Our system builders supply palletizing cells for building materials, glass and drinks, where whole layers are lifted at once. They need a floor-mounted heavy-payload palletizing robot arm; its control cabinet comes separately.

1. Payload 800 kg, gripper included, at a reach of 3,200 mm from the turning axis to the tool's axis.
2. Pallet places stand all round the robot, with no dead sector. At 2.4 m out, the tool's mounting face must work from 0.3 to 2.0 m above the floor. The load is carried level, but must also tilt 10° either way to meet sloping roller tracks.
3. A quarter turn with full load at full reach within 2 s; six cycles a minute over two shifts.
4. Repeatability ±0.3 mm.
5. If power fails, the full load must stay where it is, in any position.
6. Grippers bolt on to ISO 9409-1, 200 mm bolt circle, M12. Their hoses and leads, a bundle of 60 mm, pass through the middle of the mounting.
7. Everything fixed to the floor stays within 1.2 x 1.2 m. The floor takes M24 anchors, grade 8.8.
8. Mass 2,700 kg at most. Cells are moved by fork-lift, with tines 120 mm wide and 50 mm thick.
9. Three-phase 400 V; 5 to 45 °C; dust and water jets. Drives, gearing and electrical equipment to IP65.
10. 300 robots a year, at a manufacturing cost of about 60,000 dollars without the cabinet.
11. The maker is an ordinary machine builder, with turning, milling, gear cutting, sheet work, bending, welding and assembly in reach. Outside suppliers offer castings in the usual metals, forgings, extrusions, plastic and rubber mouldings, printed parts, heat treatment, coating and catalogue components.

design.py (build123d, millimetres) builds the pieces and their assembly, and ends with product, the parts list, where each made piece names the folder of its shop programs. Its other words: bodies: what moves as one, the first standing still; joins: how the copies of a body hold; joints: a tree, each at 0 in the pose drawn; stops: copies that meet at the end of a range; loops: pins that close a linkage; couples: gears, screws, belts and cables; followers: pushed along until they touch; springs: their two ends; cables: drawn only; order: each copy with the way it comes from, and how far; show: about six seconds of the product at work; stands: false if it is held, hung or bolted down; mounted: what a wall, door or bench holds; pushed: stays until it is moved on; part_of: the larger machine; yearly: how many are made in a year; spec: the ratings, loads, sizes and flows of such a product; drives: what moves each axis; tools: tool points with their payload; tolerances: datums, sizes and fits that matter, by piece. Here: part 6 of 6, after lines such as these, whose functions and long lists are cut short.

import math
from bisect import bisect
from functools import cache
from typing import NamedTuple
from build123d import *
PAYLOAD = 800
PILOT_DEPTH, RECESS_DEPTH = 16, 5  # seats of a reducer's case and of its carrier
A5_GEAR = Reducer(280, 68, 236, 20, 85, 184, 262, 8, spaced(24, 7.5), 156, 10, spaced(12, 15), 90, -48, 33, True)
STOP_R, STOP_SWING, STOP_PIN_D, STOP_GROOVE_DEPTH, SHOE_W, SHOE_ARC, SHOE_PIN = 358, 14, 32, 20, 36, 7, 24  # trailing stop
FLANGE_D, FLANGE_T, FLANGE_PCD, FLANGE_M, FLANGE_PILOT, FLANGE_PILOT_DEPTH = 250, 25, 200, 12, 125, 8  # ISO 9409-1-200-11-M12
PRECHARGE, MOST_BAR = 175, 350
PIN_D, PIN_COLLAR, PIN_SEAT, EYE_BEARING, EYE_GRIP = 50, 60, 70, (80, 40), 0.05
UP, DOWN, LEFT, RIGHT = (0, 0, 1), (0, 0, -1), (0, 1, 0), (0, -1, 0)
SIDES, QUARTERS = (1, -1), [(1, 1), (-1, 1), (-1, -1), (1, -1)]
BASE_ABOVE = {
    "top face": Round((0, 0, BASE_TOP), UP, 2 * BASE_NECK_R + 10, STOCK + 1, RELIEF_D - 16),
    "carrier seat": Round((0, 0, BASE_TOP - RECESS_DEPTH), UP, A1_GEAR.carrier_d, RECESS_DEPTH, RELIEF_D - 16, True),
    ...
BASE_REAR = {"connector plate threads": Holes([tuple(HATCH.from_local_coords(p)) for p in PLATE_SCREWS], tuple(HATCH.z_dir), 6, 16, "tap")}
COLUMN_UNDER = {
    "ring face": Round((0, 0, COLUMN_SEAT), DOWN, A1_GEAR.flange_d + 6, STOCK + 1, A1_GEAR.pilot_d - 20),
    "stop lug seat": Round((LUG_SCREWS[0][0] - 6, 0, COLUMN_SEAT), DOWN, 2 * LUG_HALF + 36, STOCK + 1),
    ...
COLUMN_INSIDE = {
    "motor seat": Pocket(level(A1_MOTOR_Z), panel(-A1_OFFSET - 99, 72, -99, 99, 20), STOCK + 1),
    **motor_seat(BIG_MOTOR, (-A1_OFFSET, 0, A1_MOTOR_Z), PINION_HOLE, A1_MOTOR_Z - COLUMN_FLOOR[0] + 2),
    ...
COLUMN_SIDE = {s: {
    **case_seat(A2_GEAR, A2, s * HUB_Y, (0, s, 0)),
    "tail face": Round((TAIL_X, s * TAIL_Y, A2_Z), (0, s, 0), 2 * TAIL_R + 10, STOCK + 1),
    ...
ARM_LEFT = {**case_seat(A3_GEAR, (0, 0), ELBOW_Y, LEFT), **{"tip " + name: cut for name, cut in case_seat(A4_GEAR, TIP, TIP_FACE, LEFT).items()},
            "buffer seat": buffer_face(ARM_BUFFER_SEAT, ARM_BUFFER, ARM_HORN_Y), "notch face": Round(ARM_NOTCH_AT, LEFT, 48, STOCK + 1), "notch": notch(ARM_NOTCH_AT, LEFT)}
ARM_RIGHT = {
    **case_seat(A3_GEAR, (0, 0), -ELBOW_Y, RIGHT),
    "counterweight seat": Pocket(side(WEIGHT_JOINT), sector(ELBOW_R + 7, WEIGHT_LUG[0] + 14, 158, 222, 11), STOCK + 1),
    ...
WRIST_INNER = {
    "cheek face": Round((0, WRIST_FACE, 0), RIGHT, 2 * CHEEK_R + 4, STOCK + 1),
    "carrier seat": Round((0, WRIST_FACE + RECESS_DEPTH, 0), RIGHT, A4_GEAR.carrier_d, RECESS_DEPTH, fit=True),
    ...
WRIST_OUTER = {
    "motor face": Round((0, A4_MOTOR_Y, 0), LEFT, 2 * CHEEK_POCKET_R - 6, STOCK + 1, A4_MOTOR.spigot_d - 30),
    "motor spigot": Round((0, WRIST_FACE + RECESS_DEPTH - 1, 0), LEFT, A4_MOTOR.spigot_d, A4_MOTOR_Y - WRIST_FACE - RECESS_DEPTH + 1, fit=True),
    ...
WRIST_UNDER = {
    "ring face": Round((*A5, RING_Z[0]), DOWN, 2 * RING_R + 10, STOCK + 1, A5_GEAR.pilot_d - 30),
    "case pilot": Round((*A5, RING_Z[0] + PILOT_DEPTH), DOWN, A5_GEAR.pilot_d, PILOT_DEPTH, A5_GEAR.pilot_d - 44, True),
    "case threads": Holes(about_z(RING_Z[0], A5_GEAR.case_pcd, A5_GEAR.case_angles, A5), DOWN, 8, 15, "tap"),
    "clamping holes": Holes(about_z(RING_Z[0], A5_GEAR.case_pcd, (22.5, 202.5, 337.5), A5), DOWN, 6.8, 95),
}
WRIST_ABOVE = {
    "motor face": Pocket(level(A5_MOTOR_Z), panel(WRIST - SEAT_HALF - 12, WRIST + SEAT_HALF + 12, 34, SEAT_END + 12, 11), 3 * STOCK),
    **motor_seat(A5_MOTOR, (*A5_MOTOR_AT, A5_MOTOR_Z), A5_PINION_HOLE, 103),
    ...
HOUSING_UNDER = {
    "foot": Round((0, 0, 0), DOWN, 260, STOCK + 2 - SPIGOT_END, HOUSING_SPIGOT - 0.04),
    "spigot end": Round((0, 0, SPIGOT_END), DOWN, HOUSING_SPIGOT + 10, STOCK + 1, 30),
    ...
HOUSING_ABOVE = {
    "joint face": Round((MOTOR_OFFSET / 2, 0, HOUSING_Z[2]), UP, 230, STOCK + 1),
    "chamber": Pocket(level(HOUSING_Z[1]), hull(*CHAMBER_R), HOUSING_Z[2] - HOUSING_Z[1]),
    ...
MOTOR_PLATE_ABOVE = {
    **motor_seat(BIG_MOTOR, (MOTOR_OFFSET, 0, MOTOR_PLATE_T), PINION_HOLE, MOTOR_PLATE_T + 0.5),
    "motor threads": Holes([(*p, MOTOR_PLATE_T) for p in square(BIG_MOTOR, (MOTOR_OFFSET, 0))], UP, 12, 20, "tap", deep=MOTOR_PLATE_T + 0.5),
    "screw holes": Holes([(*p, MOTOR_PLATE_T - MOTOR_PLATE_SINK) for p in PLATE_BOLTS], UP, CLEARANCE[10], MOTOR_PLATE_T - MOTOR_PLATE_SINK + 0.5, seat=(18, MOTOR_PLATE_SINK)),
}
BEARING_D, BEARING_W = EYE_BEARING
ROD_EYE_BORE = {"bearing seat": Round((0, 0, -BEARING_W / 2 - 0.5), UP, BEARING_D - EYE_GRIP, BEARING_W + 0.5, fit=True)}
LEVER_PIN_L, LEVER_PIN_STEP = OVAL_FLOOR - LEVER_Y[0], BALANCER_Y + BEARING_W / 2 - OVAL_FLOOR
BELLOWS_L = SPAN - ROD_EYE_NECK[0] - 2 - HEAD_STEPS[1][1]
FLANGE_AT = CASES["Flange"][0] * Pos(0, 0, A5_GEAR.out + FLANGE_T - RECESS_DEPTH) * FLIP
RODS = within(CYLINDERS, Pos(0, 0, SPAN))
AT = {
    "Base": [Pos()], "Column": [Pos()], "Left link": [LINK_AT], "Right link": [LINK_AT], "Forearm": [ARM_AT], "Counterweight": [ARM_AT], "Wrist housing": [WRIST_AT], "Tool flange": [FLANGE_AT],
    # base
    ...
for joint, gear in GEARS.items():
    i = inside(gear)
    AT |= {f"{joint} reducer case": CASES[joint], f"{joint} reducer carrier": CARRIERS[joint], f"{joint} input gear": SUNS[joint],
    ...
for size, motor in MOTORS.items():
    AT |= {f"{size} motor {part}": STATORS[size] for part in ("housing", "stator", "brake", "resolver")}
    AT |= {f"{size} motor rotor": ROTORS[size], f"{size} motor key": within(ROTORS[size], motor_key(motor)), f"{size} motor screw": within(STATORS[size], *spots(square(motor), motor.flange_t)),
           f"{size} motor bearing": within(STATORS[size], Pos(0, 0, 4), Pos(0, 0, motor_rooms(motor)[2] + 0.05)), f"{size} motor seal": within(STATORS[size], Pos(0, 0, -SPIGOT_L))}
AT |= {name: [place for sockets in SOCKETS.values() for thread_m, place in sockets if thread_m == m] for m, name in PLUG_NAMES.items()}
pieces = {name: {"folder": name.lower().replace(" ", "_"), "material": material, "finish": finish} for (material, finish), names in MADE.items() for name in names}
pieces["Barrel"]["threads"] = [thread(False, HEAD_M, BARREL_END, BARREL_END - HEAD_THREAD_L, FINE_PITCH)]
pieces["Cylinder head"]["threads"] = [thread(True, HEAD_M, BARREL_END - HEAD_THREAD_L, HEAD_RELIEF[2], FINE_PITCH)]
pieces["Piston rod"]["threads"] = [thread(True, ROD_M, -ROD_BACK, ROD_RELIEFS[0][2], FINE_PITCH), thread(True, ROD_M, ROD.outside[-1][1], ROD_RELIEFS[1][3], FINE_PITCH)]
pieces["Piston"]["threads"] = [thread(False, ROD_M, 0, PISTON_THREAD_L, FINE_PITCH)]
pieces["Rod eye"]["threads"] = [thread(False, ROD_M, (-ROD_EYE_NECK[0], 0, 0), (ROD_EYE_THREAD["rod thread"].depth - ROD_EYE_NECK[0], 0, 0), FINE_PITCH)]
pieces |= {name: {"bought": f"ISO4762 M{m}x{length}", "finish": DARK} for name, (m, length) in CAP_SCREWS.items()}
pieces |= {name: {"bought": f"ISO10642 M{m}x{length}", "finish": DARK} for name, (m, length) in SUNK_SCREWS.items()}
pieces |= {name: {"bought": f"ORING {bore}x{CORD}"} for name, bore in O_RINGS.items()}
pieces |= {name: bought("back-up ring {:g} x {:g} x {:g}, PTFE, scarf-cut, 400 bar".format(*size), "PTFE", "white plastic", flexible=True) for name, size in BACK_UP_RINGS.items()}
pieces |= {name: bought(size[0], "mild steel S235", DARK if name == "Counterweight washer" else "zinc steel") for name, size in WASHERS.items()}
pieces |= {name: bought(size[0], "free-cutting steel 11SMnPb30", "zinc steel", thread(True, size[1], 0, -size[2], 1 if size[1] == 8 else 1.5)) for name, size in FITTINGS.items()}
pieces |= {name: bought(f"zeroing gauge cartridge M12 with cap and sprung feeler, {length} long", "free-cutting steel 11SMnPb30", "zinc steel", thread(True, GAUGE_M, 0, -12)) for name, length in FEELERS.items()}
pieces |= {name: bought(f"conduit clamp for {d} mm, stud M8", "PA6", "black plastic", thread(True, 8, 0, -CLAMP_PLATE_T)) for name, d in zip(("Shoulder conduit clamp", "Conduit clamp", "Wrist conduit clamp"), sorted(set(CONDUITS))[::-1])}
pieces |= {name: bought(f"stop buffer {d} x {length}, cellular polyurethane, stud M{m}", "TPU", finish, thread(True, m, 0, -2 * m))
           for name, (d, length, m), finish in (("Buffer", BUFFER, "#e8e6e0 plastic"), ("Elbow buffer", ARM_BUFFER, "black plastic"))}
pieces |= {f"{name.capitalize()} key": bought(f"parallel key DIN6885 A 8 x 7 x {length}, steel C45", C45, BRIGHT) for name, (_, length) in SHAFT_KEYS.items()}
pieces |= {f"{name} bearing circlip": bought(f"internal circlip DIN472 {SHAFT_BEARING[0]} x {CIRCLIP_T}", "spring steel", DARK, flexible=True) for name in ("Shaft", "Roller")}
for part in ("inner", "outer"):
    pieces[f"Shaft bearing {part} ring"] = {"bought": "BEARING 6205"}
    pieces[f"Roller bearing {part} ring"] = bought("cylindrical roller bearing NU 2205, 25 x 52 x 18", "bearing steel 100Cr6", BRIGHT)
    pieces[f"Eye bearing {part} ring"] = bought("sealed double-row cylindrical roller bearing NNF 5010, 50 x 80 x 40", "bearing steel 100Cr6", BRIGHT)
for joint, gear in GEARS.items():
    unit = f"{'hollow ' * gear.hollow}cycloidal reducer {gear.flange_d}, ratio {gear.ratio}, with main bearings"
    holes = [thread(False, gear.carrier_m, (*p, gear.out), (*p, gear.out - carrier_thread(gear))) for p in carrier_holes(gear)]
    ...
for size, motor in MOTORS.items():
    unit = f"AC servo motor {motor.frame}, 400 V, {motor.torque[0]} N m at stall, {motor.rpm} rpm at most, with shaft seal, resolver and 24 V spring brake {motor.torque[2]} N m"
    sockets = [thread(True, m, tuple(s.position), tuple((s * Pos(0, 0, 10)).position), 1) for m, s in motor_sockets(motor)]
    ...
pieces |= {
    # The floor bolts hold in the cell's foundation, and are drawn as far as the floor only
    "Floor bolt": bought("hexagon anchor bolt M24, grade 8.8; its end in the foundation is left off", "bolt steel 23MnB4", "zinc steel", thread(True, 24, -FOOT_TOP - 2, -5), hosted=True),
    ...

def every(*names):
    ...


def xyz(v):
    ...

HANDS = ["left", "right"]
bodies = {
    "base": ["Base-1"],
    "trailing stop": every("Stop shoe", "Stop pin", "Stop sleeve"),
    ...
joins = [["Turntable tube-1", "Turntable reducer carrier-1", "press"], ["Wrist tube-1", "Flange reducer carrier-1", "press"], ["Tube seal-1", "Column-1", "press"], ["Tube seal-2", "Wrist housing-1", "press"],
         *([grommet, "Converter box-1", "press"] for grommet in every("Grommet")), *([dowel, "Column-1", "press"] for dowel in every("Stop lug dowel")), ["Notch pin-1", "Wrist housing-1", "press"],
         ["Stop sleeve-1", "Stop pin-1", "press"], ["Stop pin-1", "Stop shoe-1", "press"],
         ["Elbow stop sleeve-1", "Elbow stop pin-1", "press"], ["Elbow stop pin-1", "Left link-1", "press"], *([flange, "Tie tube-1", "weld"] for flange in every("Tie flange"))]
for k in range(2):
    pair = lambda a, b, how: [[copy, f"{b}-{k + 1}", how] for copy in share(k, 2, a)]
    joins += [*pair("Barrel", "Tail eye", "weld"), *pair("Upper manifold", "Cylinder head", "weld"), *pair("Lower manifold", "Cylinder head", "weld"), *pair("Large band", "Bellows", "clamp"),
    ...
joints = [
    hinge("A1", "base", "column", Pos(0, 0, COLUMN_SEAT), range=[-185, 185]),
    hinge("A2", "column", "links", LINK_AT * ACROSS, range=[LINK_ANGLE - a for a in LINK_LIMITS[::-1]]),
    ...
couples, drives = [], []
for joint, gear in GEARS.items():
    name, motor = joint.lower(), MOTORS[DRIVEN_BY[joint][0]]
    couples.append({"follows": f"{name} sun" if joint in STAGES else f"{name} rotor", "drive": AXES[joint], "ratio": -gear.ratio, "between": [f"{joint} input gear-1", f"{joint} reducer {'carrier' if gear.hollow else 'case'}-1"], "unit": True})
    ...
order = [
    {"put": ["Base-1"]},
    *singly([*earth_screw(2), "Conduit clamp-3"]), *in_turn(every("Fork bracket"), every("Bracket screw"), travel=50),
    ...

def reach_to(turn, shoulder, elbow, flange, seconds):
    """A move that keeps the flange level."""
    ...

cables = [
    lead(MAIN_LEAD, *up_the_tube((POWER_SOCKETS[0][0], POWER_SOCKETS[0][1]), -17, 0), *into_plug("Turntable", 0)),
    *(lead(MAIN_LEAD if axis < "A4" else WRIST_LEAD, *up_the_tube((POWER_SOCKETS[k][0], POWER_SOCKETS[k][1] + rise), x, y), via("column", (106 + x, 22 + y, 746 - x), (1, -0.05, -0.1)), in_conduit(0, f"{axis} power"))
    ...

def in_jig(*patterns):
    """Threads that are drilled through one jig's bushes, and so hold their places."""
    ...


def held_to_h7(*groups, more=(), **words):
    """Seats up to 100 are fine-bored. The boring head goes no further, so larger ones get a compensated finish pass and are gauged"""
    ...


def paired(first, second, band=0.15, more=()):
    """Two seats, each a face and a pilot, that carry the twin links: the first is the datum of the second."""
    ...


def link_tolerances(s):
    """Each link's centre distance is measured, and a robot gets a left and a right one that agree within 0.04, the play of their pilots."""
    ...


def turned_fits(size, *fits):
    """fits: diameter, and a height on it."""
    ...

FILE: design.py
tolerances = {"Base": held_to_h7(BASE_ABOVE, more=in_jig(BASE_REAR["connector plate threads"])), "Left link": link_tolerances(1), "Right link": link_tolerances(-1),
              "Column": held_to_h7(COLUMN_UNDER, COLUMN_INSIDE, *COLUMN_SIDE.values(), **paired(*((cuts["case face"], cuts["case pilot"]) for cuts in COLUMN_SIDE.values()))),
              "Forearm": held_to_h7(ARM_LEFT, ARM_RIGHT, **paired(*((cuts["case face"], cuts["case pilot"]) for cuts in (ARM_LEFT, ARM_RIGHT)),
                                                                 more=in_jig(ARM_LEFT["case threads"], ARM_RIGHT["case threads"], ARM_LEFT["tip case threads"]))),
              "Wrist housing": held_to_h7(WRIST_INNER, WRIST_OUTER, WRIST_UNDER, WRIST_ABOVE), "Gear housing": held_to_h7(HOUSING_UNDER, HOUSING_ABOVE), "Motor plate": held_to_h7(MOTOR_PLATE_ABOVE),
              "Rod eye": held_to_h7(ROD_EYE_BORE), "Tail eye": turned_fits("H7", (BEARING_D - EYE_GRIP, 0)),
              "Tool flange": turned_fits("H7", (FLANGE_PILOT, FLANGE_PILOT_DEPTH / 2), (A5_GEAR.carrier_d, FLANGE_T - RECESS_DEPTH / 2)),
              "Lever pin": turned_fits("h6", (PIN_D - 0.02, 20 - LEVER_PIN_L), (PIN_COLLAR - 0.02, -20)),
              "together": [["Gear housing", "Motor plate"], ["Column", "Stop lug"]]}

product = {
    "name": "Five-axis palletizing robot, 800 kg",
    "yearly": 300,
    "pieces": pieces,
    "bodies": bodies,
    "joins": joins,
    "joints": joints,
    "loops": [{"between": [f"{hand} rod", "links"], "at": xyz(frame.position), "axis": list(LEFT)} for hand, frame in zip(HANDS, RODS)],
    "couples": couples,
    "followers": [{"joint": "trailing stop", "between": ["Stop sleeve-1", "Stop lug-1"], "pushed": True}],
    "stops": [{"joint": "trailing stop", "at": s * STOP_SWING, "between": ["Stop shoe-1", "Base-1"]} for s in SIDES],
    # The bellows are boots that stretch with the rods, and give no force worth counting
    "springs": [{"copy": f"Bellows-{k + 1}", "from": [f"{hand} cylinder", xyz(AT["Bellows"][k].position)], "to": [f"{hand} rod", xyz((AT["Bellows"][k] * Pos(0, 0, BELLOWS_L)).position)]} for k, hand in enumerate(HANDS)],
    "cables": cables,
    "drives": drives,
    "tools": [{"on": "Tool flange-1", "at": xyz(FLANGE_AT.position), "payload_kg": PAYLOAD}],
    "order": order,
    "tolerances": tolerances,
    "show": [reach_to(-40, 62, -8, -40, 1.6), reach_to(-40, 30, -22, -40, 1), reach_to(110, 30, -22, 140, 2.2), reach_to(110, 70, -42, 140, 1.2), reach_to(0, 0, 0, 0, 2)],
    "stands": False,
    "mounted": ["Base-1"],
    "part_of": "palletizing cell",
    # IP65 is that of motors, plugs, gear rooms and converter box; base, column and arms are open to the air inside
    "spec": {"grams": 2430000, "volts": 400, "ip": 65, "mates": [["Tool flange-1", f"PCD {FLANGE_PCD}"]], "loads": [{"in": copy, "bar": MOST_BAR} for copy in every("Barrel")]},
}
